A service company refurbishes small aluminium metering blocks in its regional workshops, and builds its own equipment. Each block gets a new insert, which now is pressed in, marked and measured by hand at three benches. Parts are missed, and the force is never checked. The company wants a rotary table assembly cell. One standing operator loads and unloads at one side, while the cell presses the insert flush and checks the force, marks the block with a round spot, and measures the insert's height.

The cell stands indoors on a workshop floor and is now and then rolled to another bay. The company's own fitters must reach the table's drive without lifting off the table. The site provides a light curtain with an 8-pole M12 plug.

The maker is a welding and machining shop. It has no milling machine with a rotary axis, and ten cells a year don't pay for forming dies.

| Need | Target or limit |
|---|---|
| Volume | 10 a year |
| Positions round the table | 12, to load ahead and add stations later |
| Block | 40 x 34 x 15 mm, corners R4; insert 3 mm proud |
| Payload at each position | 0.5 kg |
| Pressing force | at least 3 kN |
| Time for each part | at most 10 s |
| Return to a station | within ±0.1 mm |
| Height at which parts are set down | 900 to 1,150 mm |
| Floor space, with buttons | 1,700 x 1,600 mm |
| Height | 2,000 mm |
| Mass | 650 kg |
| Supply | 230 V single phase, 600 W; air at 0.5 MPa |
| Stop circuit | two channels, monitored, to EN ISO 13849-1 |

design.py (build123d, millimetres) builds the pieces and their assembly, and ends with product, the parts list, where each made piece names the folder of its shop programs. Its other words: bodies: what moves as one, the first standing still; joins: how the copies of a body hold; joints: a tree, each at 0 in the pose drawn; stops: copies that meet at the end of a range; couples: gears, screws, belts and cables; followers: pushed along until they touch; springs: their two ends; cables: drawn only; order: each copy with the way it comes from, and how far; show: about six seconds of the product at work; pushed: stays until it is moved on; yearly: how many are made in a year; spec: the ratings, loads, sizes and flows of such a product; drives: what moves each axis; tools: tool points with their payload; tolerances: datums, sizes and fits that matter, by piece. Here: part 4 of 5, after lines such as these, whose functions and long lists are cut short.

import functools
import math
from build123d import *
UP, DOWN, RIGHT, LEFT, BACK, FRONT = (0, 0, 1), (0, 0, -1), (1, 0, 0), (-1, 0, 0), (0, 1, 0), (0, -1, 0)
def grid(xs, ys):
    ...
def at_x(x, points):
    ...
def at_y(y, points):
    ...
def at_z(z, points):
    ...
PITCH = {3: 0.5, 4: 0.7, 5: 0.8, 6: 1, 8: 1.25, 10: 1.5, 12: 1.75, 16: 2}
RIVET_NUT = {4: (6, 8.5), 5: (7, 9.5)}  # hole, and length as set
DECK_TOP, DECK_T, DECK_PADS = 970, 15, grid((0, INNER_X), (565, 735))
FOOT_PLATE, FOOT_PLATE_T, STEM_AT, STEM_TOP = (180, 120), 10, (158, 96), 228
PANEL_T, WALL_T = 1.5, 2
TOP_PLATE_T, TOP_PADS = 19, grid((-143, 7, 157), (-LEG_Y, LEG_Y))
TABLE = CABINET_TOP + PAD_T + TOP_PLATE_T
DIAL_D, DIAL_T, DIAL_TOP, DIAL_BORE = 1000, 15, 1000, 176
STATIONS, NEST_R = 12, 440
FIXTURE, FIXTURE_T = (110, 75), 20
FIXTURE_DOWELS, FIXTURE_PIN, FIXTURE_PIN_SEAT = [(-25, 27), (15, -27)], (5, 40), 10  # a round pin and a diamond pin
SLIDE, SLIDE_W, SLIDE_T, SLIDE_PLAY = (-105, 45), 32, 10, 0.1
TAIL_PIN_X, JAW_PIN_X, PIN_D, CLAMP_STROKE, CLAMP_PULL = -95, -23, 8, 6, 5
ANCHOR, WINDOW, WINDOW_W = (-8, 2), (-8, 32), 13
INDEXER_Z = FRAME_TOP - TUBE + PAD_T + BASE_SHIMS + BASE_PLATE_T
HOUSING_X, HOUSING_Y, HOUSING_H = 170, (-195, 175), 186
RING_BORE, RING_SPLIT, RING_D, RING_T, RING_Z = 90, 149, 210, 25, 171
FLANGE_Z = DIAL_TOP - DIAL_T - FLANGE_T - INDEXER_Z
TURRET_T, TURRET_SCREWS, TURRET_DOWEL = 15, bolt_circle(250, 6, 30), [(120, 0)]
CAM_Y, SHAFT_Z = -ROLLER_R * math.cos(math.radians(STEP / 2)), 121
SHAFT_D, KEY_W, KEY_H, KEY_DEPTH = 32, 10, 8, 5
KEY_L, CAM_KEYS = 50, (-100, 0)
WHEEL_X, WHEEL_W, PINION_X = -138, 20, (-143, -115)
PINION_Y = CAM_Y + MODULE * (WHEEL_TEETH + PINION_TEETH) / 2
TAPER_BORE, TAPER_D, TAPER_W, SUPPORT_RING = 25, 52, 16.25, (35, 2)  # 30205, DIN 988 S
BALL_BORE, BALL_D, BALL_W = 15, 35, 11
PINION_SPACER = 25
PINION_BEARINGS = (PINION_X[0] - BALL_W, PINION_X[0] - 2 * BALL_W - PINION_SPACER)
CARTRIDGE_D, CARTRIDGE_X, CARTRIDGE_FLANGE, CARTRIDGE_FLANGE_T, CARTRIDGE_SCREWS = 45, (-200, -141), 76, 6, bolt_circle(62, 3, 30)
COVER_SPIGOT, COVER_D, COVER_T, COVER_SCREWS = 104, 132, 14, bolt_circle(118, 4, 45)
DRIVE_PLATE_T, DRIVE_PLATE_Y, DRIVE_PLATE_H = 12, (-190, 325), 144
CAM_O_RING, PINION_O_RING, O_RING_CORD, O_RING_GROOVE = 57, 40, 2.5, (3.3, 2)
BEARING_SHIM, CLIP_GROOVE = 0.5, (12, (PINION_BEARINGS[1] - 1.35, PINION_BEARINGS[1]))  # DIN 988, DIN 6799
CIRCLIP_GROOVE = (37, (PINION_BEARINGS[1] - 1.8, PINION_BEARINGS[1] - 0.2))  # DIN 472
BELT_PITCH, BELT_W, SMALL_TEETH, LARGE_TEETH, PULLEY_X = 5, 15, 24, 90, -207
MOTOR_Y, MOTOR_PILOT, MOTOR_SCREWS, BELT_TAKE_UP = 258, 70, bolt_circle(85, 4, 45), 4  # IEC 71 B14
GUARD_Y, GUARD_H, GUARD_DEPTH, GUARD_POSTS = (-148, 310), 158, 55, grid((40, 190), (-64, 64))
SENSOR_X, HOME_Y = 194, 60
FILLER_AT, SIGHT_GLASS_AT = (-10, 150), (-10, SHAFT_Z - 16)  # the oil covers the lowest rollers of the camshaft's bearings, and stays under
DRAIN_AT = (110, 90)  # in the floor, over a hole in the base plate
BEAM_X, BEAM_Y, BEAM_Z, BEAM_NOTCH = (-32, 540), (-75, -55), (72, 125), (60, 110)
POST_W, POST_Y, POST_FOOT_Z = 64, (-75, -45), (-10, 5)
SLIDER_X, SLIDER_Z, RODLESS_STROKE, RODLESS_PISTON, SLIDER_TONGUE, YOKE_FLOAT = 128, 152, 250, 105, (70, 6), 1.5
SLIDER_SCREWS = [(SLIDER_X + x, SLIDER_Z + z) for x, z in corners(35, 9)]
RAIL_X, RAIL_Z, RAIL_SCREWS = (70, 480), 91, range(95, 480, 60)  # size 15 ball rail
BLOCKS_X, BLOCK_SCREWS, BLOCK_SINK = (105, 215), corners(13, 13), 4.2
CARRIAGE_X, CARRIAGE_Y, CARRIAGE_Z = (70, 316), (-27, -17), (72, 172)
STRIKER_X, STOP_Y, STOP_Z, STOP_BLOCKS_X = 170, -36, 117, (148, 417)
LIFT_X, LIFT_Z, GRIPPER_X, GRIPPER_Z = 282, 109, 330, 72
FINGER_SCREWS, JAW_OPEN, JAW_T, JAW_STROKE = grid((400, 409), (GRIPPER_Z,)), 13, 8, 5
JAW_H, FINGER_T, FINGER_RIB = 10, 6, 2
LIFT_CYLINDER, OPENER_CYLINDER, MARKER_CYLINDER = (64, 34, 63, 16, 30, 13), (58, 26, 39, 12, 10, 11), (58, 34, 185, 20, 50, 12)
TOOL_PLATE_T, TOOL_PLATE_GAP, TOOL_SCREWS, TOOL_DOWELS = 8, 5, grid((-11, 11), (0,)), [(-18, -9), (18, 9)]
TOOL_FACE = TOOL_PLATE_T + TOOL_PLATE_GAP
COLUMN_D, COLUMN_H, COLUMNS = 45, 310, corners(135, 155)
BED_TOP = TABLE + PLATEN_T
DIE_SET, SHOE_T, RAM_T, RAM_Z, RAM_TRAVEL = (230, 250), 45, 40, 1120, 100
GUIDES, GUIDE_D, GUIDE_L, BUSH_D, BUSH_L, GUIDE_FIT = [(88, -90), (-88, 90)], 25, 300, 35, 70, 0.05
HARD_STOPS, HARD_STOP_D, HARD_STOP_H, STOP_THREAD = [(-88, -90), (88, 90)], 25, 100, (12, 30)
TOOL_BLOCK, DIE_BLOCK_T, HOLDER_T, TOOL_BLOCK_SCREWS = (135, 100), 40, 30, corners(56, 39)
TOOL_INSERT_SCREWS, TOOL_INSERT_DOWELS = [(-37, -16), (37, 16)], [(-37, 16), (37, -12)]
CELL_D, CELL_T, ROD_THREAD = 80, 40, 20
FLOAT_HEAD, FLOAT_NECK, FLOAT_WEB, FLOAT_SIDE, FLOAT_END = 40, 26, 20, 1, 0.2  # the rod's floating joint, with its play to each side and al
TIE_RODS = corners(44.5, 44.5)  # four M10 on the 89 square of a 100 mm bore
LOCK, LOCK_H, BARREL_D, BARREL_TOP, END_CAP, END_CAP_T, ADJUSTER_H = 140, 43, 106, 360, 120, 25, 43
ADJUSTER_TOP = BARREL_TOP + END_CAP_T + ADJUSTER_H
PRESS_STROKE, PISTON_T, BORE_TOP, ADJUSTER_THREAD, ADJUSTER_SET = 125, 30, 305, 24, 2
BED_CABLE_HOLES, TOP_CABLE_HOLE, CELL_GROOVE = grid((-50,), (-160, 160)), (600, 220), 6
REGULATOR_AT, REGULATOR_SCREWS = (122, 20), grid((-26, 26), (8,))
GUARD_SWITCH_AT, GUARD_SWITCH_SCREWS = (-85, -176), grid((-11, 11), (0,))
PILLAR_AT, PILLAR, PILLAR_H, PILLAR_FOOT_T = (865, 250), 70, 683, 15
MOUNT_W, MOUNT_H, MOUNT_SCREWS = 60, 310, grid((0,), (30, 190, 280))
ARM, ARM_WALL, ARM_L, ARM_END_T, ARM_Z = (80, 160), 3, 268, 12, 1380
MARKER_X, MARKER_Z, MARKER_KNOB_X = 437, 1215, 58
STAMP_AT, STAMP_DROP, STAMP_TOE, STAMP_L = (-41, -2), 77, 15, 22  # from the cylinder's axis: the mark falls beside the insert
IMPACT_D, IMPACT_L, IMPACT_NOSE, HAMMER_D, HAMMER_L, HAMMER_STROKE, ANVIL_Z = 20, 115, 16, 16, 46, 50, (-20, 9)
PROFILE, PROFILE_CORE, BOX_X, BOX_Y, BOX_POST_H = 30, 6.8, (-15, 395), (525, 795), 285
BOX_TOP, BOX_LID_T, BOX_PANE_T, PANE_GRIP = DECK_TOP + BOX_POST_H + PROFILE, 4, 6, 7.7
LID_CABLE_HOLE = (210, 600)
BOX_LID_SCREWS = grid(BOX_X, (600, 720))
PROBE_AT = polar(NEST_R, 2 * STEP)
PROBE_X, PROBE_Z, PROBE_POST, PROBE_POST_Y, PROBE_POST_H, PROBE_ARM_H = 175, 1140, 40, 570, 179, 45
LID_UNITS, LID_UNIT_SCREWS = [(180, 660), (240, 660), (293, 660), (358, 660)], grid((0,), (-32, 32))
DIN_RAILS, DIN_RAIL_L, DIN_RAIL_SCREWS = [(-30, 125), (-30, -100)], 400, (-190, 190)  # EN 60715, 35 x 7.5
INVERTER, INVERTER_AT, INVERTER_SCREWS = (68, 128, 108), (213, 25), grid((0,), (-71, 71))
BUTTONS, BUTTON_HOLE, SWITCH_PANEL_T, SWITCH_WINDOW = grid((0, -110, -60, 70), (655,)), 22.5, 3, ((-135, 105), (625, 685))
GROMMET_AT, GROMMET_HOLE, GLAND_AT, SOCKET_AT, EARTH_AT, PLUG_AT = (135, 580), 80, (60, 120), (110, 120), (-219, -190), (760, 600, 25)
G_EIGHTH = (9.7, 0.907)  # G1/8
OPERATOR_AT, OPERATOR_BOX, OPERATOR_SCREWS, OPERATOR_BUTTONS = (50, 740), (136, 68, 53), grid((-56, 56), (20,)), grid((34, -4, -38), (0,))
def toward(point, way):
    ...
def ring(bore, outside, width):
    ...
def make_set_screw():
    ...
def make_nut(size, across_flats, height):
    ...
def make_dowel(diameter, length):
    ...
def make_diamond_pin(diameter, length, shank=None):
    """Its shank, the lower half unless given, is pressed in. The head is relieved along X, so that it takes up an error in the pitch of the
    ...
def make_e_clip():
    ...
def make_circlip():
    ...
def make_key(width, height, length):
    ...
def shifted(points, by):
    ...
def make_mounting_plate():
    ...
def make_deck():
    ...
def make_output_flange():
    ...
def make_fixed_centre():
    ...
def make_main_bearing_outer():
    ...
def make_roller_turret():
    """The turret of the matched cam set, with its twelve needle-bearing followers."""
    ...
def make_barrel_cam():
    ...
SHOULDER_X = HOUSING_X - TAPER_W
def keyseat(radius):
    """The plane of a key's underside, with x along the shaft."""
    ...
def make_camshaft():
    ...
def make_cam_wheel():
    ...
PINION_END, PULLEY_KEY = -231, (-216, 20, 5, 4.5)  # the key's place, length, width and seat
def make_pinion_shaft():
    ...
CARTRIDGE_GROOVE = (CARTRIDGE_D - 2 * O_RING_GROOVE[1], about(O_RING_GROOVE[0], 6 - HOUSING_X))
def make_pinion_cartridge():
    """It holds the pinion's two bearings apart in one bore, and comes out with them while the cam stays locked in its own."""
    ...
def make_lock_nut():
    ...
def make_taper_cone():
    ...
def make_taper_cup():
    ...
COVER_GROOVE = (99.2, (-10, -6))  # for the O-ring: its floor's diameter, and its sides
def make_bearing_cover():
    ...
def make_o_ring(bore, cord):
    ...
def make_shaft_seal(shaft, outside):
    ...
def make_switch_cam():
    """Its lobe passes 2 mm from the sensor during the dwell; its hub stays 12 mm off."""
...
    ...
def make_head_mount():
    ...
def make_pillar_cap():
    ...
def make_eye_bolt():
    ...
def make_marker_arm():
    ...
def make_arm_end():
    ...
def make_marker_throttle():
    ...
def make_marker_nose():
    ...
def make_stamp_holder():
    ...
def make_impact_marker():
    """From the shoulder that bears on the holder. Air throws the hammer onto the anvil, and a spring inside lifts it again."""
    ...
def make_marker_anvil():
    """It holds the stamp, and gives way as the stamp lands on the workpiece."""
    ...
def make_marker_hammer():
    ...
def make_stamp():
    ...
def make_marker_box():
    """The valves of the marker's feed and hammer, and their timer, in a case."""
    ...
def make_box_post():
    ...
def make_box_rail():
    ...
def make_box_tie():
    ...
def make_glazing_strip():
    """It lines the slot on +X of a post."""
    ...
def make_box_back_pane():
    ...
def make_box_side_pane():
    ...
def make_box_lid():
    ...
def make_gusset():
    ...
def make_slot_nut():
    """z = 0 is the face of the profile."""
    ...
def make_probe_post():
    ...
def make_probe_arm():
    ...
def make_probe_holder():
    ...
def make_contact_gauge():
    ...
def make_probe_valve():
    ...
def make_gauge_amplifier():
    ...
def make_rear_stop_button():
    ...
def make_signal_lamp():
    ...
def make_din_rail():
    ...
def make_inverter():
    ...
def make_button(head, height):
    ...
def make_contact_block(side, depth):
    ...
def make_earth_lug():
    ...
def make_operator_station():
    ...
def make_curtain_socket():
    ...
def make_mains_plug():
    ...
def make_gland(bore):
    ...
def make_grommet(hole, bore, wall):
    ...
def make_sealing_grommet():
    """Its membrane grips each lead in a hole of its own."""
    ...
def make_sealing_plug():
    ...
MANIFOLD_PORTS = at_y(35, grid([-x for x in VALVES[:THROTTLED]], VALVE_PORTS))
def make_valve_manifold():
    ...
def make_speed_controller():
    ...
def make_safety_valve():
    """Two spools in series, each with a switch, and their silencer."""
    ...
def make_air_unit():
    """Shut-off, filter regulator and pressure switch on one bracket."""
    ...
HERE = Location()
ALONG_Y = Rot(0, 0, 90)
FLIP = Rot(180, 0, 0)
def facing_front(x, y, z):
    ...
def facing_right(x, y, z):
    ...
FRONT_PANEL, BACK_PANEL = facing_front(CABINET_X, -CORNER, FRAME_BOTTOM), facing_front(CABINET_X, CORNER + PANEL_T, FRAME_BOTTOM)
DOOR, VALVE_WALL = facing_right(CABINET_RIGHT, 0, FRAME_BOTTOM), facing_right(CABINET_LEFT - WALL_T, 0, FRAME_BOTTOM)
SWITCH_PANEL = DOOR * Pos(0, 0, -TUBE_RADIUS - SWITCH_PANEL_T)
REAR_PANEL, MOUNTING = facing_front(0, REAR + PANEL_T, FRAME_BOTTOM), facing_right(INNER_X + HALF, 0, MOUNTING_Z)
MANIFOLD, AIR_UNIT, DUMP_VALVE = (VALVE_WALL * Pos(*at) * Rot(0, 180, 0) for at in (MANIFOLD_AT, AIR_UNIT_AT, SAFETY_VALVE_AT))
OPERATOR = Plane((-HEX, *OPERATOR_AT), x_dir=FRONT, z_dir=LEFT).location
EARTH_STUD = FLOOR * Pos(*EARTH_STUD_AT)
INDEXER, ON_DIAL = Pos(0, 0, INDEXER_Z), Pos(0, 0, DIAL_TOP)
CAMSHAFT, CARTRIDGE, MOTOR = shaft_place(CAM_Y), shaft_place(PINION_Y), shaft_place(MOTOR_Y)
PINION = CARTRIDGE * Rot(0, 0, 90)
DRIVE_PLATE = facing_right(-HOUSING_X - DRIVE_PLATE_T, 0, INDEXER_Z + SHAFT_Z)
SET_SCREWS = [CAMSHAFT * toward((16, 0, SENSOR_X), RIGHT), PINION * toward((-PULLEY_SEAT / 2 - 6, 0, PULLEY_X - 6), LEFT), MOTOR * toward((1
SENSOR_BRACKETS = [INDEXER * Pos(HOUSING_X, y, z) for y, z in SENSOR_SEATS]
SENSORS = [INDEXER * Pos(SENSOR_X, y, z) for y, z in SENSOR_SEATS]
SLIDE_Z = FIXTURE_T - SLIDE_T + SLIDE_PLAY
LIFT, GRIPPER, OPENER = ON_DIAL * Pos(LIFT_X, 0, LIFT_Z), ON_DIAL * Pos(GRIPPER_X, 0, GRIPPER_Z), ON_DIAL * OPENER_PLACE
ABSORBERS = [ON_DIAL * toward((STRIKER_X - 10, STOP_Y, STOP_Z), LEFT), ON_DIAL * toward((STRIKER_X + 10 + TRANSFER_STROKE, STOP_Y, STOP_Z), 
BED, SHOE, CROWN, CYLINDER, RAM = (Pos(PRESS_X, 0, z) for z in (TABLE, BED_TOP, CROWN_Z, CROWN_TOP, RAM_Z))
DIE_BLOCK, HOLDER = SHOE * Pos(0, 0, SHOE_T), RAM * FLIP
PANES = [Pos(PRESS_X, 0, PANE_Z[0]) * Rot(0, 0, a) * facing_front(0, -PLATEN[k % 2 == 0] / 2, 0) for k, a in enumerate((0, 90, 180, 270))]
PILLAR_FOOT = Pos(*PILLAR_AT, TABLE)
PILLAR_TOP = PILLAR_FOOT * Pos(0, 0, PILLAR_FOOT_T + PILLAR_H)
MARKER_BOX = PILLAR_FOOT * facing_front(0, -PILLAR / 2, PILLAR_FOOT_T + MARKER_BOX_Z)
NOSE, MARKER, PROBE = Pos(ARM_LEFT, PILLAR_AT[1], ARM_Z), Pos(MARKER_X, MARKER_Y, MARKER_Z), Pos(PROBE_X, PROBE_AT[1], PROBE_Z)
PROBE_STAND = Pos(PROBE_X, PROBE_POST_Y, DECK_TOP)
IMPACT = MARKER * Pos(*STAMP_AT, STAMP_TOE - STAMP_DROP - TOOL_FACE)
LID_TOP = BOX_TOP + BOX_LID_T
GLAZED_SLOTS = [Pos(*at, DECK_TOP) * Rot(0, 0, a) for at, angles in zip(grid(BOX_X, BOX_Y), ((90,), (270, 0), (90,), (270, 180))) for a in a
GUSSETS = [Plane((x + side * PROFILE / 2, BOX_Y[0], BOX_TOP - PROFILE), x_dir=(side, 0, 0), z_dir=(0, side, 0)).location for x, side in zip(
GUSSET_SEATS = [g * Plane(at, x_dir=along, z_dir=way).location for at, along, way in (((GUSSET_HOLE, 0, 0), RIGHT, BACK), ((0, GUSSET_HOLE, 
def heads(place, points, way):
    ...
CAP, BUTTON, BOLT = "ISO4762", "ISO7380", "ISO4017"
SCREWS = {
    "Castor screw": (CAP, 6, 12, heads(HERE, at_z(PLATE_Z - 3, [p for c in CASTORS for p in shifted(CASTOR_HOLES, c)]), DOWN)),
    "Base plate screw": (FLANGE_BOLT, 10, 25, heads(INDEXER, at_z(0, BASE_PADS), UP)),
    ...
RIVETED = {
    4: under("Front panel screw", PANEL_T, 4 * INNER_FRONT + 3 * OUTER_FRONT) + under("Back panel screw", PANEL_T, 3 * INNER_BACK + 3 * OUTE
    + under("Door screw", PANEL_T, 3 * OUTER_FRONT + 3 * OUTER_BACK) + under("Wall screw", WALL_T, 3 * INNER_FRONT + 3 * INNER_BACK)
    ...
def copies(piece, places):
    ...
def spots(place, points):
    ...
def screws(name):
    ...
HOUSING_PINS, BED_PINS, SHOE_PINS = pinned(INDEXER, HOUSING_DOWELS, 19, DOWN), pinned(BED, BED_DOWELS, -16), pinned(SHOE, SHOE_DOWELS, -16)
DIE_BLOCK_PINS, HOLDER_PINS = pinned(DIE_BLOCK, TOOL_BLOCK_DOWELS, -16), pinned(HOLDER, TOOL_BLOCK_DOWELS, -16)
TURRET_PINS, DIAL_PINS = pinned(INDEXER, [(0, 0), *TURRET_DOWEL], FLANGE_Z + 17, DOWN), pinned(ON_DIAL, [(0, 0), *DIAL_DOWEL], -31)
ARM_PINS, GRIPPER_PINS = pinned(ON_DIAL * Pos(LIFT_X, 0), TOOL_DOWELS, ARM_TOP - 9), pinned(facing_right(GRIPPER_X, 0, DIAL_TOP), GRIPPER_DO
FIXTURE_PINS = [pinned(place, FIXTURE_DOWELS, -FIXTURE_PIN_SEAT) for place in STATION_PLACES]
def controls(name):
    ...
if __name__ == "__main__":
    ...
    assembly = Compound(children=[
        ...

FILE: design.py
        INDEXER * Pos(0, 0, RING_Z) * make_main_bearing_outer(),  # Main bearing outer-1
        INDEXER * Pos(0, 0, RING_Z + RING_T) * make_fixed_centre(),  # Fixed centre-1
        INDEXER * Pos(0, 0, FLANGE_Z) * make_output_flange(),  # Output flange-1
        INDEXER * Pos(0, 0, FLANGE_Z - TURRET_T) * make_roller_turret(),  # Roller turret-1
        INDEXER * Pos(0, CAM_Y, SHAFT_Z) * make_barrel_cam(),  # Barrel cam-1
        CAMSHAFT * make_camshaft(),  # Camshaft-1
        *copies(make_key(KEY_W, KEY_H, KEY_L), spots(CAMSHAFT * keyseat(SHAFT_D / 2 - KEY_DEPTH).location, grid(CAM_KEYS, (0,)))),  # Cam key
        CAMSHAFT * Pos(0, 0, WHEEL_X) * make_cam_wheel(),  # Cam wheel-1
        CAMSHAFT * Pos(0, 0, WHEEL_X - 7) * make_lock_nut(),  # Lock nut-1
        CAMSHAFT * Pos(0, 0, -SHOULDER_X) * ring(TAPER_BORE + 0.1, *SUPPORT_RING),  # Support ring-1
        *copies(make_taper_cone(), [CAMSHAFT * side * Pos(0, 0, SHOULDER_X) for side in (FLIP, HERE)]),  # Taper bearing cone
        *copies(make_taper_cup(), [CAMSHAFT * side * Pos(0, 0, SHOULDER_X) for side in (FLIP, HERE)]),  # Taper bearing cup
        CAMSHAFT * Pos(0, 0, HOUSING_X) * make_bearing_cover(),  # Bearing cover-1
        CAMSHAFT * Pos(0, 0, HOUSING_X + sum(COVER_GROOVE[1]) / 2) * make_o_ring(99, 3),  # Cover O-ring-1
        CAMSHAFT * Pos(0, 0, HOUSING_X) * ring(42, TAPER_D - 0.2, BEARING_SHIM),  # Bearing shim-1
        CAMSHAFT * Pos(0, 0, HOUSING_X + COVER_T) * FLIP * make_shaft_seal(20, 35),  # Camshaft seal-1
        CAMSHAFT * Pos(0, 0, SENSOR_X - 6) * make_switch_cam(),  # Switch cam-1
        PINION * make_pinion_shaft(),  # Pinion shaft-1
        *copies(ring(BALL_BORE, 21.4, BALL_W), spots(PINION, [(0, 0, x) for x in PINION_BEARINGS])),  # Pinion bearing inner
        *copies(ring(21.5, BALL_D, BALL_W), spots(PINION, [(0, 0, x) for x in PINION_BEARINGS])),  # Pinion bearing outer
        PINION * Pos(0, 0, PINION_BEARINGS[1] + BALL_W) * ring(BALL_BORE + 0.1, 20, PINION_SPACER),  # Pinion spacer-1
        PINION * Pos(0, 0, PINION_BEARINGS[1] - 1.3) * make_e_clip(),  # Pinion clip-1
        CARTRIDGE * make_pinion_cartridge(),  # Pinion cartridge-1
        CARTRIDGE * Pos(0, 0, CIRCLIP_GROOVE[1][0]) * make_circlip(),  # Cartridge circlip-1
        CARTRIDGE * Pos(0, 0, CARTRIDGE_X[0]) * make_shaft_seal(BALL_BORE, BALL_D),  # Pinion seal-1
        PINION * keyseat(PULLEY_KEY[3]).location * Pos(PULLEY_KEY[0], 0) * make_key(5, 5, PULLEY_KEY[1]),  # Pulley key-1
        PINION * Pos(0, 0, PULLEY_X) * make_large_pulley(),  # Large pulley-1
        *copies(make_set_screw(), SET_SCREWS),  # Set screw
        DRIVE_PLATE * make_drive_plate(),  # Drive plate-1
        DRIVE_PLATE * Pos(CAM_Y, 0, DRIVE_PLATE_T - O_RING_GROOVE[1] / 2) * make_o_ring(CAM_O_RING, O_RING_CORD),  # Cam bore O-ring-1
        CARTRIDGE * Pos(0, 0, sum(CARTRIDGE_GROOVE[1]) / 2) * make_o_ring(PINION_O_RING, O_RING_CORD),  # Pinion bore O-ring-1
        MOTOR * Pos(0, 0, -HOUSING_X) * make_motor_stator(),  # Motor stator-1
        MOTOR * Pos(0, 0, -HOUSING_X) * make_motor_rotor(),  # Motor rotor-1
        MOTOR * Pos(0, 0, PULLEY_X) * make_small_pulley(),  # Small pulley-1
        facing_right(PULLEY_X + 2.5, PINION_Y, INDEXER_Z + SHAFT_Z) * make_belt(),  # Belt-1
        *copies(make_guard_spacer(), heads(DRIVE_PLATE, at_z(0, GUARD_POSTS), DOWN)),  # Guard spacer
        DRIVE_PLATE * Pos(sum(GUARD_Y) / 2, 0, -GUARD_DEPTH - PANEL_T) * make_belt_guard(),  # Belt guard-1
        *copies(make_sensor_bracket(), SENSOR_BRACKETS),  # Sensor bracket
        *copies(make_proximity_sensor(), [place * Pos(0, 0, 48) for place in SENSORS]),  # Proximity sensor
        *copies(make_nut(12, 18, 6), [place * Pos(0, 0, 7) * ALONG_Y for place in SENSORS]),  # Sensor nut
        INDEXER * toward((HOUSING_X, *FILLER_AT), RIGHT) * make_oil_plug(6),  # Filler plug-1
        INDEXER * toward((HOUSING_X, *SIGHT_GLASS_AT), RIGHT) * make_oil_plug(14),  # Sight glass-1
        INDEXER * toward((*DRAIN_AT, 0), DOWN) * make_oil_plug(),  # Drain plug-1

        ON_DIAL * Pos(0, 0, -DIAL_T) * make_dial(),  # Dial-1
        DIAL_PINS[1] * make_diamond_pin(10, 30),  # Dial dowel-1
        *copies(make_fixture_base(), STATION_PLACES),  # Fixture base
        *copies(make_nest(), [place * Pos(0, 0, FIXTURE_T) for place in STATION_PLACES]),  # Nest
        *copies(make_dowel(*FIXTURE_PIN), [pins[0] for pins in FIXTURE_PINS]),  # Fixture dowel
        *copies(make_diamond_pin(*FIXTURE_PIN, FIXTURE_PIN_SEAT), [pins[1] for pins in FIXTURE_PINS]),  # Fixture diamond pin
        *copies(make_clamp_slide(), [place * Pos(0, 0, SLIDE_Z) for place in STATION_PLACES]),  # Clamp slide
        *copies(make_dowel(PIN_D, 30), [place * Pos(TAIL_PIN_X, 0, SLIDE_Z) for place in STATION_PLACES]),  # Tail pin
        *copies(make_clamp_pin(), [place * Pos(JAW_PIN_X, 0, SLIDE_Z) for place in STATION_PLACES]),  # Clamp pin
        *copies(make_clamp_spring(), [place * toward((ANCHOR[1], 0, FIXTURE_T - SLIDE_T / 2), RIGHT) for place in STATION_PLACES]),  # Clamp spring

        ON_DIAL * Pos(0, 0, POST_FOOT_Z[0]) * make_post_foot(),  # Post foot-1
        ON_DIAL * Pos(0, 0, POST_FOOT_Z[0]) * make_grommet(44, 40, POST_FOOT_Z[1] - POST_FOOT_Z[0]),  # Centre grommet-1
        ON_DIAL * Pos(0, 0, POST_FOOT_Z[1]) * make_centre_post(),  # Centre post-1
        Pos(0, 0, BED_TOP) * make_end_post(),  # End post-1
        ON_DIAL * make_beam(),  # Beam-1
        ON_DIAL * Pos(0, BEAM_Y[1], RAIL_Z) * make_ball_rail(),  # Ball rail-1
        *copies(make_rail_block(), spots(ON_DIAL, at_y(BEAM_Y[1], grid(BLOCKS_X, (RAIL_Z,))))),  # Rail block
        ON_DIAL * make_rodless_cylinder(),  # Rodless cylinder-1
        ON_DIAL * make_rodless_slider(),  # Rodless slider-1
        ON_DIAL * make_floating_yoke(),  # Floating yoke-1
        ON_DIAL * make_carriage(),  # Carriage-1
        ON_DIAL * Pos(STRIKER_X, CARRIAGE_Y[0], STOP_Z) * make_striker(),  # Striker-1
        *copies(make_stop_block(), spots(ON_DIAL, at_y(BEAM_Y[1], grid(STOP_BLOCKS_X, (STOP_Z,))))),  # Stop block
        *copies(make_shock_absorber(), ABSORBERS),  # Shock absorber
        *copies(make_nut(8, 13, 4), [place * Pos(0, 0, 22) for place in ABSORBERS]),  # Absorber nut
        ON_DIAL * make_hose_block(),  # Hose block-1
        LIFT * Rot(0, 0, 180) * make_guided_body(LIFT_CYLINDER),  # Lift cylinder-1
        LIFT * Pos(0, 0, -LIFT_CYLINDER[4]) * make_guided_rod(LIFT_CYLINDER),  # Lift rod-1
        ON_DIAL * make_gripper_arm(),  # Gripper arm-1
        *copies(make_dowel(4, 16), [ARM_PINS[0], GRIPPER_PINS[0]]),  # Arm dowel
        *copies(make_diamond_pin(4, 16), [ARM_PINS[1], GRIPPER_PINS[1]]),  # Arm diamond pin
        GRIPPER * make_gripper_body(),  # Gripper body-1
        *copies(make_gripper_jaw(), [GRIPPER, GRIPPER * FLIP]),  # Gripper jaw
        facing_front(0, JAW_OPEN + JAW_T + FINGER_T, DIAL_TOP) * make_finger(),  # Finger-1
        facing_front(0, -JAW_OPEN - JAW_T - FINGER_T, DIAL_TOP) * make_front_finger(),  # Front finger-1
        ON_DIAL * make_opener_bracket(),  # Opener bracket-1
        OPENER * Rot(0, 0, 180) * make_guided_body(OPENER_CYLINDER),  # Opener cylinder-1
        OPENER * Pos(0, 0, -OPENER_CYLINDER[4]) * make_guided_rod(OPENER_CYLINDER),  # Opener rod-1
        ON_DIAL * Pos(HOOK_X, 0, 0) * make_opener_hook(),  # Opener hook-1

        BED * make_press_bed(),  # Press bed-1
        BED_PINS[0] * make_dowel(8, 30),  # Bed dowel-1
        *copies(make_pane_post(), spots(SHOE, PANE_POSTS)),  # Pane post
        *copies(make_press_column(), spots(SHOE, COLUMNS)),  # Press column
        CROWN * make_press_crown(),  # Press crown-1
        SHOE * make_die_shoe(),  # Die shoe-1
        SHOE_PINS[0] * make_dowel(8, 30),  # Shoe dowel-1
        *copies(make_guide_post(), spots(SHOE, GUIDES)),  # Guide post
        *copies(make_hard_stop(), spots(DIE_BLOCK, HARD_STOPS)),  # Hard stop
        *copies(make_nut(12, 18, 6), spots(DIE_BLOCK, at_z(HARD_STOP_H, HARD_STOPS))),  # Stop nut
        DIE_BLOCK * make_die_block(),  # Die block-1
        DIE_BLOCK * Pos(0, 0, DIE_BLOCK_T) * make_die(),  # Die-1
        *copies(make_dowel(8, 30), DIE_BLOCK_PINS[:1] + spots(DIE_BLOCK, at_z(DIE_BLOCK_T - 19, TOOL_INSERT_DOWELS))),  # Die dowel
        RAM * make_ram_plate(),  # Ram plate-1
        *copies(make_guide_bush(), spots(RAM, GUIDES)),  # Guide bush
        HOLDER * make_punch_holder(),  # Punch holder-1
        HOLDER * Pos(0, 0, HOLDER_T) * make_punch(),  # Punch-1
        *copies(make_dowel(8, 30), HOLDER_PINS[:1] + spots(HOLDER, at_z(HOLDER_T - 15, TOOL_INSERT_DOWELS))),  # Punch dowel
        RAM * Pos(0, 0, RAM_T - FLOAT_WEB) * make_coupling_bolt(),  # Coupling bolt-1
        RAM * Pos(0, 0, CELL_Z) * make_load_cell(),  # Load cell-1
        RAM * Pos(0, 0, CELL_Z + CELL_T) * make_press_rod(),  # Press rod-1
        CYLINDER * make_rod_lock(),  # Rod lock-1
        CYLINDER * make_press_barrel(),  # Press barrel-1
        CYLINDER * Pos(0, 0, BARREL_TOP + END_CAP_T) * make_stroke_adjuster(),  # Stroke adjuster-1
        *copies(make_nut(10, 16, 8.4), spots(CYLINDER, at_z(ADJUSTER_TOP, TIE_RODS))),  # Tie rod nut
        CYLINDER * Pos(0, 0, ADJUSTER_TOP) * make_adjuster_cap(),  # Adjuster cap-1
        CYLINDER * Pos(0, 0, ADJUSTER_TIP) * make_adjuster_screw(),  # Adjuster screw-1
        CYLINDER * Pos(*TIE_RODS[0], 176) * make_pilot_valve(),  # Pilot valve-1
        CYLINDER * Pos(*REGULATOR_AT) * make_press_regulator(),  # Press regulator-1
        CYLINDER * Pos(REGULATOR_AT[0], REGULATOR_AT[1] + 10, 55) * make_regulator_knob(),  # Regulator knob-1
        CROWN * Pos(*GUARD_SWITCH_AT, -13) * make_guard_switch(),  # Guard switch-1
        PANES[0] * make_front_pane(),  # Front pane-1
        PANES[0] * Pos(*MAGNET_AT) * FLIP * make_guard_magnet(),  # Guard magnet-1
        PANES[2] * make_back_pane(),  # Back pane-1
        PANES[1] * make_side_pane(),  # Side pane-1
        PANES[3] * make_entry_pane(),  # Entry pane-1

        PILLAR_FOOT * make_pillar_foot(),  # Pillar foot-1
        PILLAR_FOOT * Pos(0, 0, PILLAR_FOOT_T) * make_marker_pillar(),  # Marker pillar-1
        PILLAR_TOP * Pos(-(PILLAR + MOUNT_W) / 2, 0, -MOUNT_H) * make_head_mount(),  # Head mount-1
        PILLAR_TOP * make_pillar_cap(),  # Pillar cap-1
        PILLAR_TOP * Pos(0, 0, 10) * make_eye_bolt(),  # Eye bolt-1
        MARKER_BOX * make_marker_box(),  # Marker box-1
        NOSE * Pos(ARM_END_T, 0, 0) * make_marker_arm(),  # Marker arm-1
        *copies(make_arm_end(), [NOSE * facing_right(x, 0, 0) for x in (0, ARM_END_T + ARM_L)]),  # Arm end
        NOSE * Pos(ARM_END_T + MARKER_KNOB_X, 0, ARM[1] / 2) * make_marker_throttle(),  # Marker throttle-1
        NOSE * make_marker_nose(),  # Marker nose-1
        MARKER * make_guided_body(MARKER_CYLINDER),  # Marker cylinder-1
        MARKER * make_guided_rod(MARKER_CYLINDER),  # Marker rod-1
        MARKER * Pos(0, 0, -TOOL_FACE) * make_stamp_holder(),  # Stamp holder-1
        IMPACT * make_impact_marker(),  # Impact marker-1
        IMPACT * make_marker_anvil(),  # Marker anvil-1
        IMPACT * Pos(0, 0, ANVIL_Z[1] + HAMMER_STROKE) * make_marker_hammer(),  # Marker hammer-1
        IMPACT * Pos(0, 0, ANVIL_Z[0]) * make_stamp(),  # Stamp-1

        Pos(0, 0, DECK_TOP - DECK_T) * make_deck(),  # Deck-1
        *copies(make_box_post(), spots(HERE, at_z(DECK_TOP, grid(BOX_X, BOX_Y)))),  # Box post
        *copies(make_box_rail(), [facing_right(BOX_X[0] - PROFILE / 2, y, BOX_TOP - PROFILE / 2) for y in BOX_Y]),  # Box rail
        *copies(make_box_tie(), [facing_front(x, BOX_Y[1] - PROFILE / 2, BOX_TOP - PROFILE / 2) for x in BOX_X]),  # Box tie
        facing_front(sum(BOX_X) / 2, BOX_Y[1], DECK_TOP) * make_box_back_pane(),  # Box back pane-1
        *copies(make_box_side_pane(), [facing_right(x, sum(BOX_Y) / 2, DECK_TOP) for x in BOX_X]),  # Box side pane
        *copies(make_glazing_strip(), GLAZED_SLOTS),  # Glazing strip
        Pos(0, 0, BOX_TOP) * make_box_lid(),  # Box lid-1
        Pos(*LID_CABLE_HOLE, BOX_TOP) * make_grommet(30, 26, BOX_LID_T),  # Lid grommet-1
        *copies(make_gusset(), GUSSETS),  # Gusset

        *copies(make_slot_nut(), GUSSET_SEATS + [Pos(x, y, BOX_TOP) * ALONG_Y for x, y in BOX_LID_SCREWS]),  # Slot nut
        Pos(*LID_UNITS[0], LID_TOP) * make_probe_valve(),  # Probe valve-1
        Pos(*LID_UNITS[1], LID_TOP) * make_gauge_amplifier(),  # Gauge amplifier-1
        Pos(*LID_UNITS[2], LID_TOP) * make_rear_stop_button(),  # Rear stop button-1
        Pos(*LID_UNITS[3], LID_TOP) * make_signal_lamp(),  # Signal lamp-1
        PROBE_STAND * make_probe_post(),  # Probe post-1
        PROBE_STAND * Pos(0, 0, PROBE_POST_H) * make_probe_arm(),  # Probe arm-1
        PROBE * make_guided_body(LIFT_CYLINDER),  # Probe cylinder-1
        PROBE * make_guided_rod(LIFT_CYLINDER),  # Probe rod-1
        PROBE * Pos(0, 0, -TOOL_FACE - 12) * make_probe_holder(),  # Probe holder-1
        Pos(*PROBE_AT, PROBE_Z - TOOL_FACE) * make_contact_gauge(),  # Contact gauge-1

        MOUNTING * make_mounting_plate(),  # Mounting plate-1
        *copies(make_din_rail(), spots(MOUNTING, at_z(WALL_T, DIN_RAILS))),  # DIN rail
        *controls("Breaker"),  # Breaker
        *controls("Contactor"),  # Contactor
        *controls("Power supply"),  # Power supply
        *controls("Fuse block"),  # Fuse block
        *controls("Earth terminal"),  # Earth terminal
        *controls("Safety relay"),  # Safety relay
        *controls("Brake rectifier"),  # Brake rectifier
        *controls("PLC"),  # PLC
        *controls("Terminal strip"),  # Terminal strip
        MOUNTING * Pos(*INVERTER_AT, WALL_T) * make_inverter(),  # Inverter-1
        OPERATOR * make_operator_station(),  # Operator station-1
        *copies(make_button(40, 32), spots(SWITCH_PANEL, at_z(SWITCH_PANEL_T, BUTTONS[:1])) + spots(OPERATOR, at_z(OPERATOR_BOX[2], OPERATOR_BUTTONS[:1]))),  # Stop button
        *copies(make_button(24, 19), spots(SWITCH_PANEL, at_z(SWITCH_PANEL_T, BUTTONS[1:3])) + spots(OPERATOR, at_z(OPERATOR_BOX[2], OPERATOR_BUTTONS[1:]))),  # Push button
        *copies(make_contact_block(36, 45), heads(SWITCH_PANEL, at_z(0, BUTTONS[:3]), DOWN)),  # Contact block
        SWITCH_PANEL * Pos(*BUTTONS[3], SWITCH_PANEL_T) * make_button(48, 26),  # Isolator knob-1
        SWITCH_PANEL * Pos(*BUTTONS[3]) * FLIP * make_contact_block(48, 60),  # Isolator switch-1
        BACK_PANEL * Pos(*GLAND_AT) * FLIP * make_gland(7),  # Mains gland-1
        BACK_PANEL * Pos(*GLAND_AT, PANEL_T) * make_nut(12, 18, 6),  # Gland nut-1
        BACK_PANEL * Pos(*SOCKET_AT) * FLIP * make_curtain_socket(),  # Curtain socket-1
        BACK_PANEL * Pos(*SOCKET_AT, PANEL_T) * make_nut(16, 24, 8),  # Socket nut-1
        *copies(make_gland(4), heads(BED, at_z(-TOP_PLATE_T, BED_CABLE_HOLES), DOWN)),  # Lead gland
        toward(PLUG_AT, BACK) * make_mains_plug(),  # Mains plug-1
        *copies(make_earth_lug(), [MOUNTING * Pos(*EARTH_AT, WALL_T), EARTH_STUD * Pos(0, 0, PANEL_T + 3.2)]),  # Earth lug
        EARTH_STUD * FLIP * ring(4.3, 8, 0.5),  # Earth washer-1
        *copies(make_nut(4, 7, 3.2), spots(EARTH_STUD, [(0, 0, PANEL_T), (0, 0, PANEL_T + 4.2)])),  # Earth nut
        VALVE_WALL * Pos(*GROMMET_AT) * make_sealing_grommet(),  # Grommet-1
        Pos(*TOP_CABLE_HOLE, TABLE - TOP_PLATE_T) * make_sealing_plug(),  # Top grommet-1
        MANIFOLD * make_valve_manifold(),  # Valve manifold-1
        AIR_UNIT * make_air_unit(),  # Air unit-1
        DUMP_VALVE * make_safety_valve(),  # Safety valve-1
        *copies(make_speed_controller(), [Pos(port.position) for port in spots(MANIFOLD, MANIFOLD_PORTS)]),  # Speed controller

        *screws("Castor screw"),  # Castor screw
        *screws("Base plate screw"),  # Base plate screw
        *screws("Housing screw"),  # Housing screw
        *screws("Cover screw"),  # Cover screw
        *screws("Drive plate screw"),  # Drive plate screw
        *screws("Cartridge screw"),  # Cartridge screw
        *screws("Motor screw"),  # Motor screw
        *screws("Belt guard screw"),  # Belt guard screw
        *screws("Outer ring screw"),  # Outer ring screw
        *screws("Turret screw with thread lock"),  # Turret screw with thread lock
        *screws("Centre screw"),  # Centre screw
        *screws("Housing lid screw"),  # Housing lid screw
        *screws("Bracket screw"),  # Bracket screw
        *screws("Home target screw"),  # Home target screw
        *screws("Dial screw"),  # Dial screw
        *screws("Fixture screw"),  # Fixture screw
        *screws("Skirt screw"),  # Skirt screw
        *screws("Back skirt screw"),  # Back skirt screw
        *screws("Skirt lid screw"),  # Skirt lid screw
        *screws("Station screw"),  # Station screw
        *screws("Top plate screw"),  # Top plate screw
        *screws("Front panel screw"),  # Front panel screw
        *screws("Back panel screw"),  # Back panel screw
        *screws("Door screw"),  # Door screw
        *screws("Wall screw"),  # Wall screw
        *screws("Rear panel screw"),  # Rear panel screw
        *screws("Mounting screw"),  # Mounting screw
        *screws("DIN rail screw"),  # DIN rail screw
        *screws("Inverter screw"),  # Inverter screw
        *screws("Earth screw"),  # Earth screw
        *screws("Earth stud"),  # Earth stud
        *screws("Valve screw"),  # Valve screw
        *screws("Post screw"),  # Post screw
        *screws("Post foot screw"),  # Post foot screw
        *screws("End post screw"),  # End post screw
        *screws("Pane post screw"),  # Pane post screw
        *screws("Beam screw"),  # Beam screw
        *screws("Beam end screw"),  # Beam end screw
        *screws("Rail screw"),  # Rail screw
        *screws("Rodless screw"),  # Rodless screw
        *screws("Stop block screw"),  # Stop block screw
        *screws("Striker screw"),  # Striker screw
        *screws("Carriage screw"),  # Carriage screw
        *screws("Slider screw"),  # Slider screw
        *screws("Hose block screw"),  # Hose block screw
        *screws("Lift screw"),  # Lift screw
        *screws("Arm screw"),  # Arm screw
        *screws("Gripper screw"),  # Gripper screw
        *screws("Finger screw"),  # Finger screw
        *screws("Opener bracket screw"),  # Opener bracket screw
        *screws("Opener screw"),  # Opener screw
        *screws("Hook screw"),  # Hook screw
        *screws("Bed screw"),  # Bed screw
        *screws("Column screw"),  # Column screw
        *screws("Crown screw"),  # Crown screw
        *screws("Cylinder screw"),  # Cylinder screw
        *screws("Shoe screw"),  # Shoe screw
        *screws("Hard stop screw"),  # Hard stop screw
        *screws("Stop screw"),  # Stop screw
        *screws("Die block screw"),  # Die block screw
        *screws("Die screw"),  # Die screw
        *screws("Holder screw"),  # Holder screw
        *screws("Punch screw"),  # Punch screw
        *screws("Regulator screw"),  # Regulator screw
        *screws("Guard switch screw"),  # Guard switch screw
        *screws("Magnet screw"),  # Magnet screw
        *screws("Pane screw"),  # Pane screw
        *screws("Pillar screw"),  # Pillar screw
        *screws("Pillar foot screw"),  # Pillar foot screw
        *screws("Mount screw"),  # Mount screw
        *screws("Marker arm screw"),  # Marker arm screw
        *screws("Nose screw"),  # Nose screw
        *screws("Pillar cap screw"),  # Pillar cap screw
        *screws("Marker box screw"),  # Marker box screw
        *screws("Marker screw"),  # Marker screw
        *screws("Stamp holder screw"),  # Stamp holder screw
        *screws("Deck screw"),  # Deck screw
        *screws("Box post screw"),  # Box post screw
        *screws("Box corner screw"),  # Box corner screw
        *screws("Box lid screw"),  # Box lid screw
        *screws("Gusset screw"),  # Gusset screw
        *screws("Lid unit screw"),  # Lid unit screw
        *screws("Probe arm screw"),  # Probe arm screw
        *screws("Probe screw"),  # Probe screw
        *screws("Probe holder screw"),  # Probe holder screw
    ])


# ---------------------------------------------------------------- product

def made(material, finish, *names):
    return {name: {"folder": name.lower().replace(" ", "_"), "material": material, "finish": finish} for name in names}


def bought(name, finish, material, grams, *thread_sets):
    return {"bought": name, "finish": finish, "material": material, "grams": grams, **({"threads": sum(thread_sets, [])} if thread_sets else {})}


def threads(points, way, size, depth, male=False, pitch=None):
    return [{"male": male, "d": size, "pitch": pitch or PITCH[size], "from": list(p), "to": list(Vector(p) + Vector(way) * depth)} for p in points]


def each(name, *numbers):
    """each("Leg", 3) gives the first three copies, each("Leg", 2, 4) the second to the fourth."""
    return [f"{name}-{k}" for k in range(numbers[0] if len(numbers) > 1 else 1, numbers[-1] + 1)]


def first(*names):
    return [f"{name}-1" for name in names]


def sets(*names):
    return [copy for name in names for copy in each(name, len(SCREWS[name][3]))]


def joined(how, one, others):
    return [[one, other, how] for other in others]


def paired(how, these, those):
    return [[a, b, how] for a, b in zip(these, those)]


def put(names, way=None, travel=None):
    """way: the side that it comes from, or without a travel its moves from its place outward."""
    moves = {"from": list(way), "travel": travel} if travel else {"path": way} if way else {}
    return {"put": [names] if isinstance(names, str) else names, **moves}


def facing(place):
    return tuple(round(v, 6) + 0 for v in place.z_axis.direction)


def fasten(name):
    """A step for each direction from which screws of this set come."""
    ways = {}
    for copy, place in zip(sets(name), SCREWS[name][3]):
        ways.setdefault(facing(place), []).append(copy)
    return [put(names, way, SCREWS[name][2] + 2) for way, names in ways.items()]


def riveting(*holders):
    """A step for each direction from which rivet nuts are set in these copies."""
    ways = {}
    for name, size in RIVET_NUTS:
        for k, (holder, place) in enumerate(RIVETED[size], 1):
            if holder in holders:
                ways.setdefault(facing(place), []).append(f"{name}-{k}")
    return [put(names, way, 12) for way, names in ways.items()]


def group(name, steps, way=None, travel=None):
    return [{"group": name, "steps": steps}, put("@" + name, way, travel)]


def slide(name, on, moves, at, axis, ends, **more):
    return {"name": name, "type": "slide", "on": on, "moves": moves, "at": list(at), "axis": list(axis), "range": list(ends), **more}


def hinge(name, place):
    return {"name": name, "type": "hinge", "on": "frame", "moves": name, "at": list(place.position), "axis": list(place.z_axis.direction)}


STEEL, SHEET, STAINLESS, ALUMINIUM, C45, ALLOY = "mild steel S235", "steel DC01", "stainless steel 304", "aluminium 6061-T6", "steel C45", "alloy steel 42CrMo4"
HARD, NBR = "bearing steel 100Cr6", "rubber NBR"
ORIGIN = [(0, 0, 0)]
RIVET_NUTS = [("Panel rivet nut", 4), ("Skirt rivet nut", 5)]
TOOL_THREADS = threads(at_z(-TOOL_FACE, TOOL_SCREWS), UP, 5, TOOL_PLATE_T)
CAM_SET = "indexing gearbox cam set: ground barrel cam and 12-roller turret, 12 stops, 270 degree modified sine"
MAIN_BEARING = "crossed roller bearing 90 x 210 x 25 with mounting holes, sealed"
BRAKE_MOTOR = "three-phase brake motor IEC 71 B14, 230 V 370 W 1400 rpm, brake 4 N m"
BALL_GUIDE = "profile rail guide size 15, 410 long, with two blocks"
RODLESS = f"rodless air cylinder 25 mm bore, {RODLESS_STROKE} stroke, with floating yoke and two position switches"
GUIDED = "guided air cylinder {3} mm bore, {4} stroke, with pilot check valve and two position switches"
GRIPPER_UNIT = "parallel gripper, an air cylinder of 12 mm bore to each jaw, 10 stroke, with pilot check valve and two position switches"
PRESS_CYLINDER = f"tie-rod air press cylinder 100 mm bore, {PRESS_STROKE} stroke, flush rod end M20 x 1.5 x 20, with rod lock, return stroke adjuster and two position switches"
IMPACT_UNIT = f"air impact marker 2 J, cylinder of {HAMMER_D} mm bore, {HAMMER_STROKE} stroke, with spring return and floating anvil"
DIE_GUIDE = "die set guide 25 mm, ground post with bronze bush for bonding"
REGULATOR = "air pressure regulator G3/8 with reverse-flow check valve and gauge"
CASTOR = "swivel castor 75 mm, heavy pattern, 300 kg"

PIECES = {
    **made(STEEL, "white paint", "Foot plate", "Leg", "Front leg", "Middle leg", "Rear leg", "Cabinet leg", "Cabinet front leg", "Cabinet back leg", "Side rail",
           "Left rail", "Cross rail", "Spine rail", "Rear rail", "Low diagonal", "Top diagonal", "Front left rail", "Front right rail", "Bearer", "Cabinet sill",
           "Cabinet header", "Deck stub", "Pad", "Base plate"),
    **made(SHEET, "white paint", "Cabinet floor", "Bulkhead", "Switch panel", "Front panel", "Back panel", "Control door", "Valve wall", "Rear panel"),
    **made("galvanised steel DX51D", "zinc steel", "Mounting plate"),
    **made(STAINLESS, "stainless steel", "Skirt front", "Skirt side", "Skirt back", "Skirt lid", "Skirt side lid", "Skirt back lid", "Skirt tab"),
    **made(STEEL, "nickel", "Dial", "Top plate", "Press bed", "Press crown"),
    **made("cast iron", "grey paint", "Indexer housing"),
    **made(SHEET, "grey paint", "Belt guard"),
    **made(C45, "blackened steel", "Output flange", "Fixed centre", "Bearing cover", "Pinion cartridge", "Switch cam", "Striker", "Hard stop", "Opener hook"),
    **made(ALLOY, "steel", "Camshaft", "Cam wheel", "Pinion shaft", "Coupling bolt"),
    **made(C45, "nickel", "Nest", "Clamp slide", "Finger", "Front finger", "Stop block", "Press column", "Die block", "Punch holder"),
    **made("spring steel", "steel", "Clamp spring"),
    **made("tool steel O1", "steel", "Die", "Punch", "Stamp"),
    **made(ALUMINIUM, "aluminium", "Housing lid", "Drive plate", "Sensor bracket", "Fixture base", "Post foot", "Centre post", "End post", "Beam", "Carriage",
           "Gripper arm", "Opener bracket", "Pane post", "Pillar foot", "Pillar cap", "Deck", "Probe post", "Probe arm", "Probe holder"),
    **made(ALUMINIUM, "black paint", "Marker pillar", "Head mount", "Marker nose", "Stamp holder"),
    **made("aluminium 7075-T6", "aluminium", "Die shoe", "Ram plate"),
    **made("aluminium 6063-T6", "aluminium", "Box post", "Box rail", "Box tie"),
    **made("aluminium 5052-H32", "#8792a8 paint", "Box lid"),
    **made(STEEL, "#44485c paint", "Marker arm", "Arm end"),
    **made("PC", "clear", "Front pane", "Back pane", "Side pane", "Entry pane"),
    **made("acrylic", "#46788e plastic", "Box back pane", "Box side pane"),
    **{name: {"bought": f"{standard} M{size}x{length}"} for name, (standard, size, length, _) in SCREWS.items() if standard in (CAP, BUTTON, BOLT)},
    **{name: bought("hexagon flange bolt DIN 6921 M10 x 25, class 8.8", "zinc steel", C45, 30, threads(ORIGIN, DOWN, 10, 25, True)) for name in ("Base plate screw", "Deck screw")},
    "Motor screw": bought("flanged button head screw ISO 7380-2 M6 x 20, class 10.9", "zinc steel", ALLOY, 6, threads(ORIGIN, DOWN, 6, 20, True)),
    **{name: {"bought": size} for name, size in {
        "Foot nut": "ISO4035 M16", "Tie rod nut": "ISO4032 M10", "Sensor nut": "ISO4035 M12x1", "Absorber nut": "ISO4035 M8x1", "Gland nut": "ISO4035 M12x1.5", "Set screw": "ISO4026 M5x6",
        "Housing dowel": "ISO2338 8x30", "Shoe dowel": "ISO2338 8x30", "Die dowel": "ISO2338 8x30", "Punch dowel": "ISO2338 8x30", "Tail pin": "ISO2338 8x30",
        "Bed dowel": "ISO2338 8x30", "Arm dowel": "ISO2338 4x16", "Fixture dowel": "ISO2338 5x40", "Pinion bearing inner": "BEARING 6202",
        "Pinion bearing outer": "BEARING 6202", "Mains gland": "GLAND M12", "Pinion clip": "DIN6799 12", "Cam bore O-ring": "ORING 57x2.5",
        "Pinion bore O-ring": "ORING 40x2.5", "Lead gland": "GLAND M12", "Stop nut": "ISO4035 M12", "Socket nut": "ISO4035 M16x1.5", "Earth nut": "ISO4032 M4"}.items()},
    **{name: {**bought(f"blind rivet nut M{size}, flush head", "zinc steel", STEEL, size / 4, threads([(0, 0, -3.5)], DOWN, size, RIVET_NUT[size][1] - 3.5)), "set": True}
       for name, size in RIVET_NUTS},
    "Shim pack": bought("slotted machine shims 50 x 50, a pack of 4 mm", "stainless steel", STAINLESS, 65),
    "Diamond pin": bought("diamond locating pin 8 m6 x 30", "steel", HARD, 10),
    "Dial dowel": bought("diamond locating pin 10 m6 x 30", "steel", HARD, 15),
    "Fixture diamond pin": bought("diamond locating pin 5 m6 x 40, shank 10 long", "steel", HARD, 4),
    "Arm diamond pin": bought("diamond locating pin 4 m6 x 16", "steel", HARD, 1.3),
    "Clamp pin": bought("locating pin 8 m6 x 34 with taper nose", "steel", HARD, 12),
    "Support ring": bought("support ring DIN 988 S 25 x 35 x 2, hardened", "steel", "spring steel", 7),
    "Pinion spacer": bought("bearing spacer sleeve 15 x 20 x 25, ground ends", "steel", C45, 26),
    "Cartridge circlip": {**bought("circlip DIN 472 35 x 1.5", "blackened steel", "spring steel", 4), "flexible": True},
    "Earth washer": bought("serrated lock washer DIN 6798 A 4.3", "zinc steel", "spring steel", 0.2),
    "Bearing shim": bought("shim ring DIN 988 42 x 52, chosen to preload the bearings", "steel", STEEL, 3),
    "Glazing strip": bought("glazing strip for a 6 mm pane in an 8 mm slot", "black rubber", "rubber EPDM", 9),
    "Centre grommet": bought("rubber grommet for a 44 mm hole", "black rubber", "rubber EPDM", 11),
    "Lid grommet": bought("rubber grommet for a 30 mm hole", "black rubber", "rubber EPDM", 5),
    "Levelling foot": bought("levelling foot 75 mm, M16 x 200", "zinc steel", STEEL, 690, threads([(0, 0, 30)], UP, 16, STEM_TOP - 30, True)),
    "Castor fork": bought(CASTOR, "zinc steel", STEEL, 380),
    "Castor wheel": bought(CASTOR, "black plastic", "PA6", 100),
    "Barrel cam": bought(CAM_SET, "steel", "case-hardening steel 16MnCr5", 5200),
    "Roller turret": bought(CAM_SET, "steel", HARD, 3650),
    "Main bearing inner": bought(MAIN_BEARING, "steel", HARD, 2300),
    "Main bearing outer": bought(MAIN_BEARING, "steel", HARD, 2600),
    "Taper bearing cone": bought("tapered roller bearing 30205", "steel", HARD, 100),
    "Taper bearing cup": bought("tapered roller bearing 30205", "steel", HARD, 55),
    "V-ring seal": bought("V-ring seal VL-300", "black rubber", NBR, 40),
    "Cover O-ring": bought("O-ring 99 x 3", "black rubber", NBR, 3),
    "Camshaft seal": bought("shaft seal 20 x 35 x 7", "black rubber", NBR, 8),
    "Pinion seal": bought("shaft seal 15 x 35 x 7", "black rubber", NBR, 5),
    "Cam key": bought("parallel key DIN 6885 A 10 x 8 x 50", "steel", C45, 30),
    "Pulley key": bought("parallel key DIN 6885 A 5 x 5 x 20", "steel", C45, 4),
    "Lock nut": bought("self-locking shaft nut M30 x 1.5", "steel", C45, 43, threads(ORIGIN, UP, 30, 7, pitch=1.5)),
    "Large pulley": bought("timing pulley HTD 5M, 90 teeth, dished, bore 15 with keyway", "aluminium", ALUMINIUM, 400, threads([(-18, 0, -6)], RIGHT, 5, 10.5)),
    "Small pulley": bought("timing pulley HTD 5M, 24 teeth, bore 14 with keyway", "steel", C45, 175, threads([(15, 0, SMALL_SET_SCREW)], LEFT, 5, 5.7)),
    "Belt": bought("toothed belt HTD 935-5M-15", "black rubber", "rubber CR", 55),
    "Motor stator": bought(BRAKE_MOTOR, "dark grey paint", "aluminium A380", 6500, threads(at_z(0, MOTOR_SCREWS), UP, 6, 12)),
    "Motor rotor": bought(BRAKE_MOTOR, "steel", C45, 2500),
    "Guard spacer": bought("hexagon spacer M4 x 55, male and female", "zinc steel", STEEL, 18, threads(ORIGIN, DOWN, 4, 8, True), threads([(0, 0, GUARD_DEPTH)], DOWN, 4, 10)),
    "Proximity sensor": bought("inductive proximity switch M12, range 4 mm, 24 V", "nickel", "brass C360", 30, threads(ORIGIN, DOWN, 12, 55, True, 1)),
    "Sight glass": bought("oil sight glass M16 x 1.5", "brass", "brass C360", 25, threads(ORIGIN, DOWN, 16, 10, True, 1.5)),
    "Filler plug": bought("oil filler plug with breather M16 x 1.5", "brass", "brass C360", 35, threads(ORIGIN, DOWN, 16, 10, True, 1.5)),
    "Drain plug": bought("oil drain plug M16 x 1.5", "zinc steel", STEEL, 40, threads(ORIGIN, DOWN, 16, 10, True, 1.5)),
    "Ball rail": bought(BALL_GUIDE, "steel", HARD, 590),
    "Rail block": bought(BALL_GUIDE, "steel", HARD, 180, threads(at_y(28, BLOCK_SCREWS), FRONT, 4, 5)),
    "Rodless cylinder": bought(RODLESS, "white paint", "aluminium 6063-T6", 1500),
    "Rodless slider": bought(RODLESS, "aluminium", ALUMINIUM, 180),
    "Floating yoke": bought(RODLESS, "zinc steel", STEEL, 165, threads(at_y(CARRIAGE_Y[0], SLIDER_SCREWS), FRONT, 5, 8)),
    "Shock absorber": bought("shock absorber M8 x 1 with stop nose", "blackened steel", C45, 15, threads([(0, 0, 4)], UP, 8, 41, True, 1)),
    "Hose block": bought("multiple coupling for four air lines and four switches", "aluminium", ALUMINIUM, 70),
    "Lift cylinder": bought(GUIDED.format(*LIFT_CYLINDER), "aluminium", ALUMINIUM, 310),
    "Lift rod": bought(GUIDED.format(*LIFT_CYLINDER), "steel", C45, 180, TOOL_THREADS),
    "Probe cylinder": bought(GUIDED.format(*LIFT_CYLINDER), "aluminium", ALUMINIUM, 310),
    "Probe rod": bought(GUIDED.format(*LIFT_CYLINDER), "steel", C45, 180, TOOL_THREADS),
    "Opener cylinder": bought(GUIDED.format(*OPENER_CYLINDER), "aluminium", ALUMINIUM, 130),
    "Opener rod": bought(GUIDED.format(*OPENER_CYLINDER), "steel", C45, 115, TOOL_THREADS),
    "Marker cylinder": bought(GUIDED.format(*MARKER_CYLINDER), "aluminium", ALUMINIUM, 850),
    "Marker rod": bought(GUIDED.format(*MARKER_CYLINDER), "steel", C45, 280, TOOL_THREADS),
    "Gripper body": bought(GRIPPER_UNIT, "aluminium", ALUMINIUM, 190, threads(at_x(0, shifted(GRIPPER_SCREWS, (0, -GRIPPER_Z))), RIGHT, 5, 10)),
    "Gripper jaw": bought(GRIPPER_UNIT, "steel", C45, 23, threads(at_y(JAW_OPEN + JAW_T, shifted(FINGER_SCREWS, (-GRIPPER_X, -GRIPPER_Z))), FRONT, 4, JAW_T)),
    "Guide post": bought(DIE_GUIDE, "chrome", "hardened shaft steel", 1150),
    "Guide bush": bought(DIE_GUIDE, "blackened steel", "phosphor bronze", 400),
    "Load cell": bought("load cell 10 kN, M20 x 1.5, 24 V with amplifier", "#35508e paint", ALLOY, 1200, threads(ORIGIN, UP, ROD_THREAD, CELL_T, pitch=1.5)),
    "Press rod": bought(PRESS_CYLINDER, "chrome", C45, 1500, threads(ORIGIN, DOWN, ROD_THREAD, 20, True, 1.5)),
    "Rod lock": bought(PRESS_CYLINDER, "white paint", ALUMINIUM, 2600, threads(at_z(0, TIE_RODS), UP, 10, 18)),
    "Press barrel": bought(PRESS_CYLINDER, "aluminium", ALUMINIUM, 5200, threads(at_z(ADJUSTER_TOP + 17, TIE_RODS), DOWN, 10, 25, True)),
    "Stroke adjuster": bought(PRESS_CYLINDER, "#77747c paint", ALUMINIUM, 1500, threads(ORIGIN, UP, ADJUSTER_THREAD, ADJUSTER_H, pitch=2)),
    "Adjuster screw": bought(PRESS_CYLINDER, "chrome", C45, 560, threads([(0, 0, ADJUSTER_L)], DOWN, ADJUSTER_THREAD, 85, True, 2)),
    "Adjuster cap": bought(PRESS_CYLINDER, "black paint", ALUMINIUM, 500, threads(ORIGIN, UP, ADJUSTER_THREAD, 44, pitch=2)),
    "Pilot valve": bought("air-piloted check valve G3/8 with tie-rod clip", "light grey paint", ALUMINIUM, 350),
    "Press regulator": bought(REGULATOR, "white paint", ALUMINIUM, 450),
    "Regulator knob": bought(REGULATOR, "#b01c34 plastic", "acetal (POM)", 20),
    "Guard switch": bought("magnetic reed guard switch 24 V, coded, two channels", "white plastic", "PBT-GF30", 20),
    "Guard magnet": bought("coded magnet for a guard, with M4 inserts", "white plastic", "PBT-GF30", 12, threads(at_z(0, GUARD_SWITCH_SCREWS), UP, 4, 10)),
    "Top grommet": bought("push-in sealing grommet for three leads, 20 mm hole", "black rubber", "rubber EPDM", 10),
    "Eye bolt": bought("lifting eye bolt DIN 580 M10, long shank", "zinc steel", STEEL, 110, threads(ORIGIN, DOWN, 10, 27, True)),
    "Marker box": bought("marking valve unit 24 V 4 W, two valves with pulse timer, cased", "light grey paint", ALUMINIUM, 600),
    "Impact marker": bought(IMPACT_UNIT, "blackened steel", C45, 135, threads(ORIGIN, DOWN, IMPACT_NOSE, STAMP_TOE, True, 1.5)),
    "Marker anvil": bought(IMPACT_UNIT, "steel", HARD, 22, threads([(0, 0, ANVIL_Z[0])], UP, 8, 16)),
    "Marker hammer": bought(IMPACT_UNIT, "steel", HARD, 71),
    "Marker throttle": bought("air throttle valve, M12 x 1 panel stud", "black plastic", "brass C360", 70, threads(ORIGIN, DOWN, 12, 8, True, 1)),
    "Gusset": bought("cast corner bracket 50 x 50 for 30 mm profile", "aluminium", "aluminium A380", 50),
    "Slot nut": bought("slot nut M6 for 8 mm slot", "zinc steel", STEEL, 10, threads([(0, 0, -0.5)], DOWN, 6, 7.5)),
    "Probe valve": bought("5/2 solenoid valve 24 V 2 W on its base, with exhaust throttles", "#2c3048 plastic", ALUMINIUM, 280),
    "Gauge amplifier": bought("gauge amplifier 24 V 2 W", "white plastic", "PC", 90),
    "Rear stop button": bought("emergency stop button on its base, two channels", "#b8281a plastic", "PC", 80),
    "Signal lamp": bought("LED signal lamp 24 V 2 W", "#9a5a14 plastic", "PC", 120),
    "Contact gauge": bought("contact displacement sensor 12 mm, M12 x 1", "chrome", STAINLESS, 140, threads(ORIGIN, DOWN, 12, 14, True, 1)),
    "DIN rail": bought("mounting rail EN 60715 35 x 7.5, 400 long", "zinc steel", STEEL, 140),
    "Breaker": bought("circuit breaker 2-pole C10 230 V, rail clip", "white plastic", "PA6 V0", 240),
    "Contactor": bought("contactor 9 A 230 V, coil 24 V, with mirror contact, rail clip", "grey plastic", "PA6 V0", 300),
    "Power supply": bought("power supply 230 V to 24 V 5 A, rail clip", "aluminium", ALUMINIUM, 600),
    "Safety relay": bought("two-channel safety relay 24 V with monitored reset and feedback loop, rail clip", "yellow plastic", "PA6 V0", 190),
    "Brake rectifier": bought("brake rectifier 230 V 1 A with relay, rail clip", "grey plastic", "PA6 V0", 90),
    "PLC": bought("PLC 24 V, 32 inputs, 16 outputs, 2 analogue inputs, rail clip", "dark grey plastic", "PC-ABS V0", 850),
    "Terminal strip": bought("terminal strip of 32 triple-deck terminals, 96 ways, rail clip", "grey plastic", "PA6 V0", 600),
    "Fuse block": bought("terminal block with four 2 A fuses, rail clip", "black plastic", "PA6 V0", 60),
    "Earth terminal": bought("earth terminal block, 6 ways, rail clip", "green plastic", "PA6 V0", 50),
    "Inverter": bought("frequency inverter 230 V 0.4 kW with torque limit and safe torque off, motor driver", "dark grey plastic", "PC-ABS V0", 900),
    "Stop button": bought("emergency stop button 22 mm, latching", "red plastic", "PA6", 40, threads(ORIGIN, DOWN, 22, 14, True, 1)),
    "Push button": bought("push button 22 mm", "green plastic", "PA6", 20, threads(ORIGIN, DOWN, 22, 14, True, 1)),
    "Contact block": bought("contact block 24 V, two contacts, with ring nut", "black plastic", "PA6 V0", 40, threads(ORIGIN, UP, 22, 15, pitch=1)),
    "Operator station": bought("button box for three 22 mm buttons, with 24 V contact blocks and gland", "light grey paint", "aluminium A380", 420,
                               threads(at_z(OPERATOR_BOX[2], OPERATOR_BUTTONS), DOWN, 22, 15, pitch=1)),
    "Curtain socket": bought("panel socket M12, 8 poles, for a light curtain", "nickel", "brass C360", 25, threads(ORIGIN, DOWN, 16, 12, True, 1.5)),
    "Isolator knob": bought("lockable isolator handle 22 mm", "red plastic", "PA6", 45, threads(ORIGIN, DOWN, 22, 14, True, 1)),
    "Isolator switch": bought("isolator switch 2-pole 230 V 16 A", "black plastic", "PA6 V0", 130, threads(ORIGIN, UP, 22, 15, pitch=1)),
    "Earth lug": bought("earth ring terminal M4", "tin", "copper", 2),
    "Mains plug": bought("mains plug IEC 60309 230 V 16 A, with earth", "blue plastic", "PA6 V0", 120),
    "Grommet": bought("sealing grommet for sixteen leads, 80 mm hole", "black rubber", "rubber EPDM", 50),
    "Valve manifold": bought("manifold with six 5/2 solenoid valves 24 V 1 W", "dark grey paint", ALUMINIUM, 1100, threads(MANIFOLD_PORTS, FRONT, G_EIGHTH[0], 8, pitch=G_EIGHTH[1])),
    "Air unit": bought("air service unit G1/4: lockable shut-off, filter regulator, pressure switch 24 V", "aluminium", ALUMINIUM, 650),
    "Safety valve": bought("two-channel monitored dump valve G1/4 with soft start, 24 V 4 W", "dark grey paint", ALUMINIUM, 750),
    "Speed controller": bought("one-way flow control fitting G1/8, meter-out", "nickel", "brass C360", 20, threads(ORIGIN, DOWN, G_EIGHTH[0], 7, True, G_EIGHTH[1])),
}
for name, cut in {"Sensor bracket": threads([(SENSOR_X - HOUSING_X, 0, 7)], DOWN, 12, 14, pitch=1),
                  "Stop block": threads([(-10, STOP_Y - BEAM_Y[1], 0)], RIGHT, 8, 20, pitch=1),
                  "Coupling bolt": threads([(0, 0, FLOAT_PROFILE[-1][1])], DOWN, ROD_THREAD, 15, True, 1.5),
                  "Stamp": threads([(0, 0, 14)], DOWN, 8, 14, True), "Stamp holder": threads([(*STAMP_AT, -STAMP_DROP)], UP, IMPACT_NOSE, STAMP_TOE, pitch=1.5)}.items():
    PIECES[name]["threads"] = cut

CLAMPS = [f"clamp {k}" for k in range(1, STATIONS + 1)]
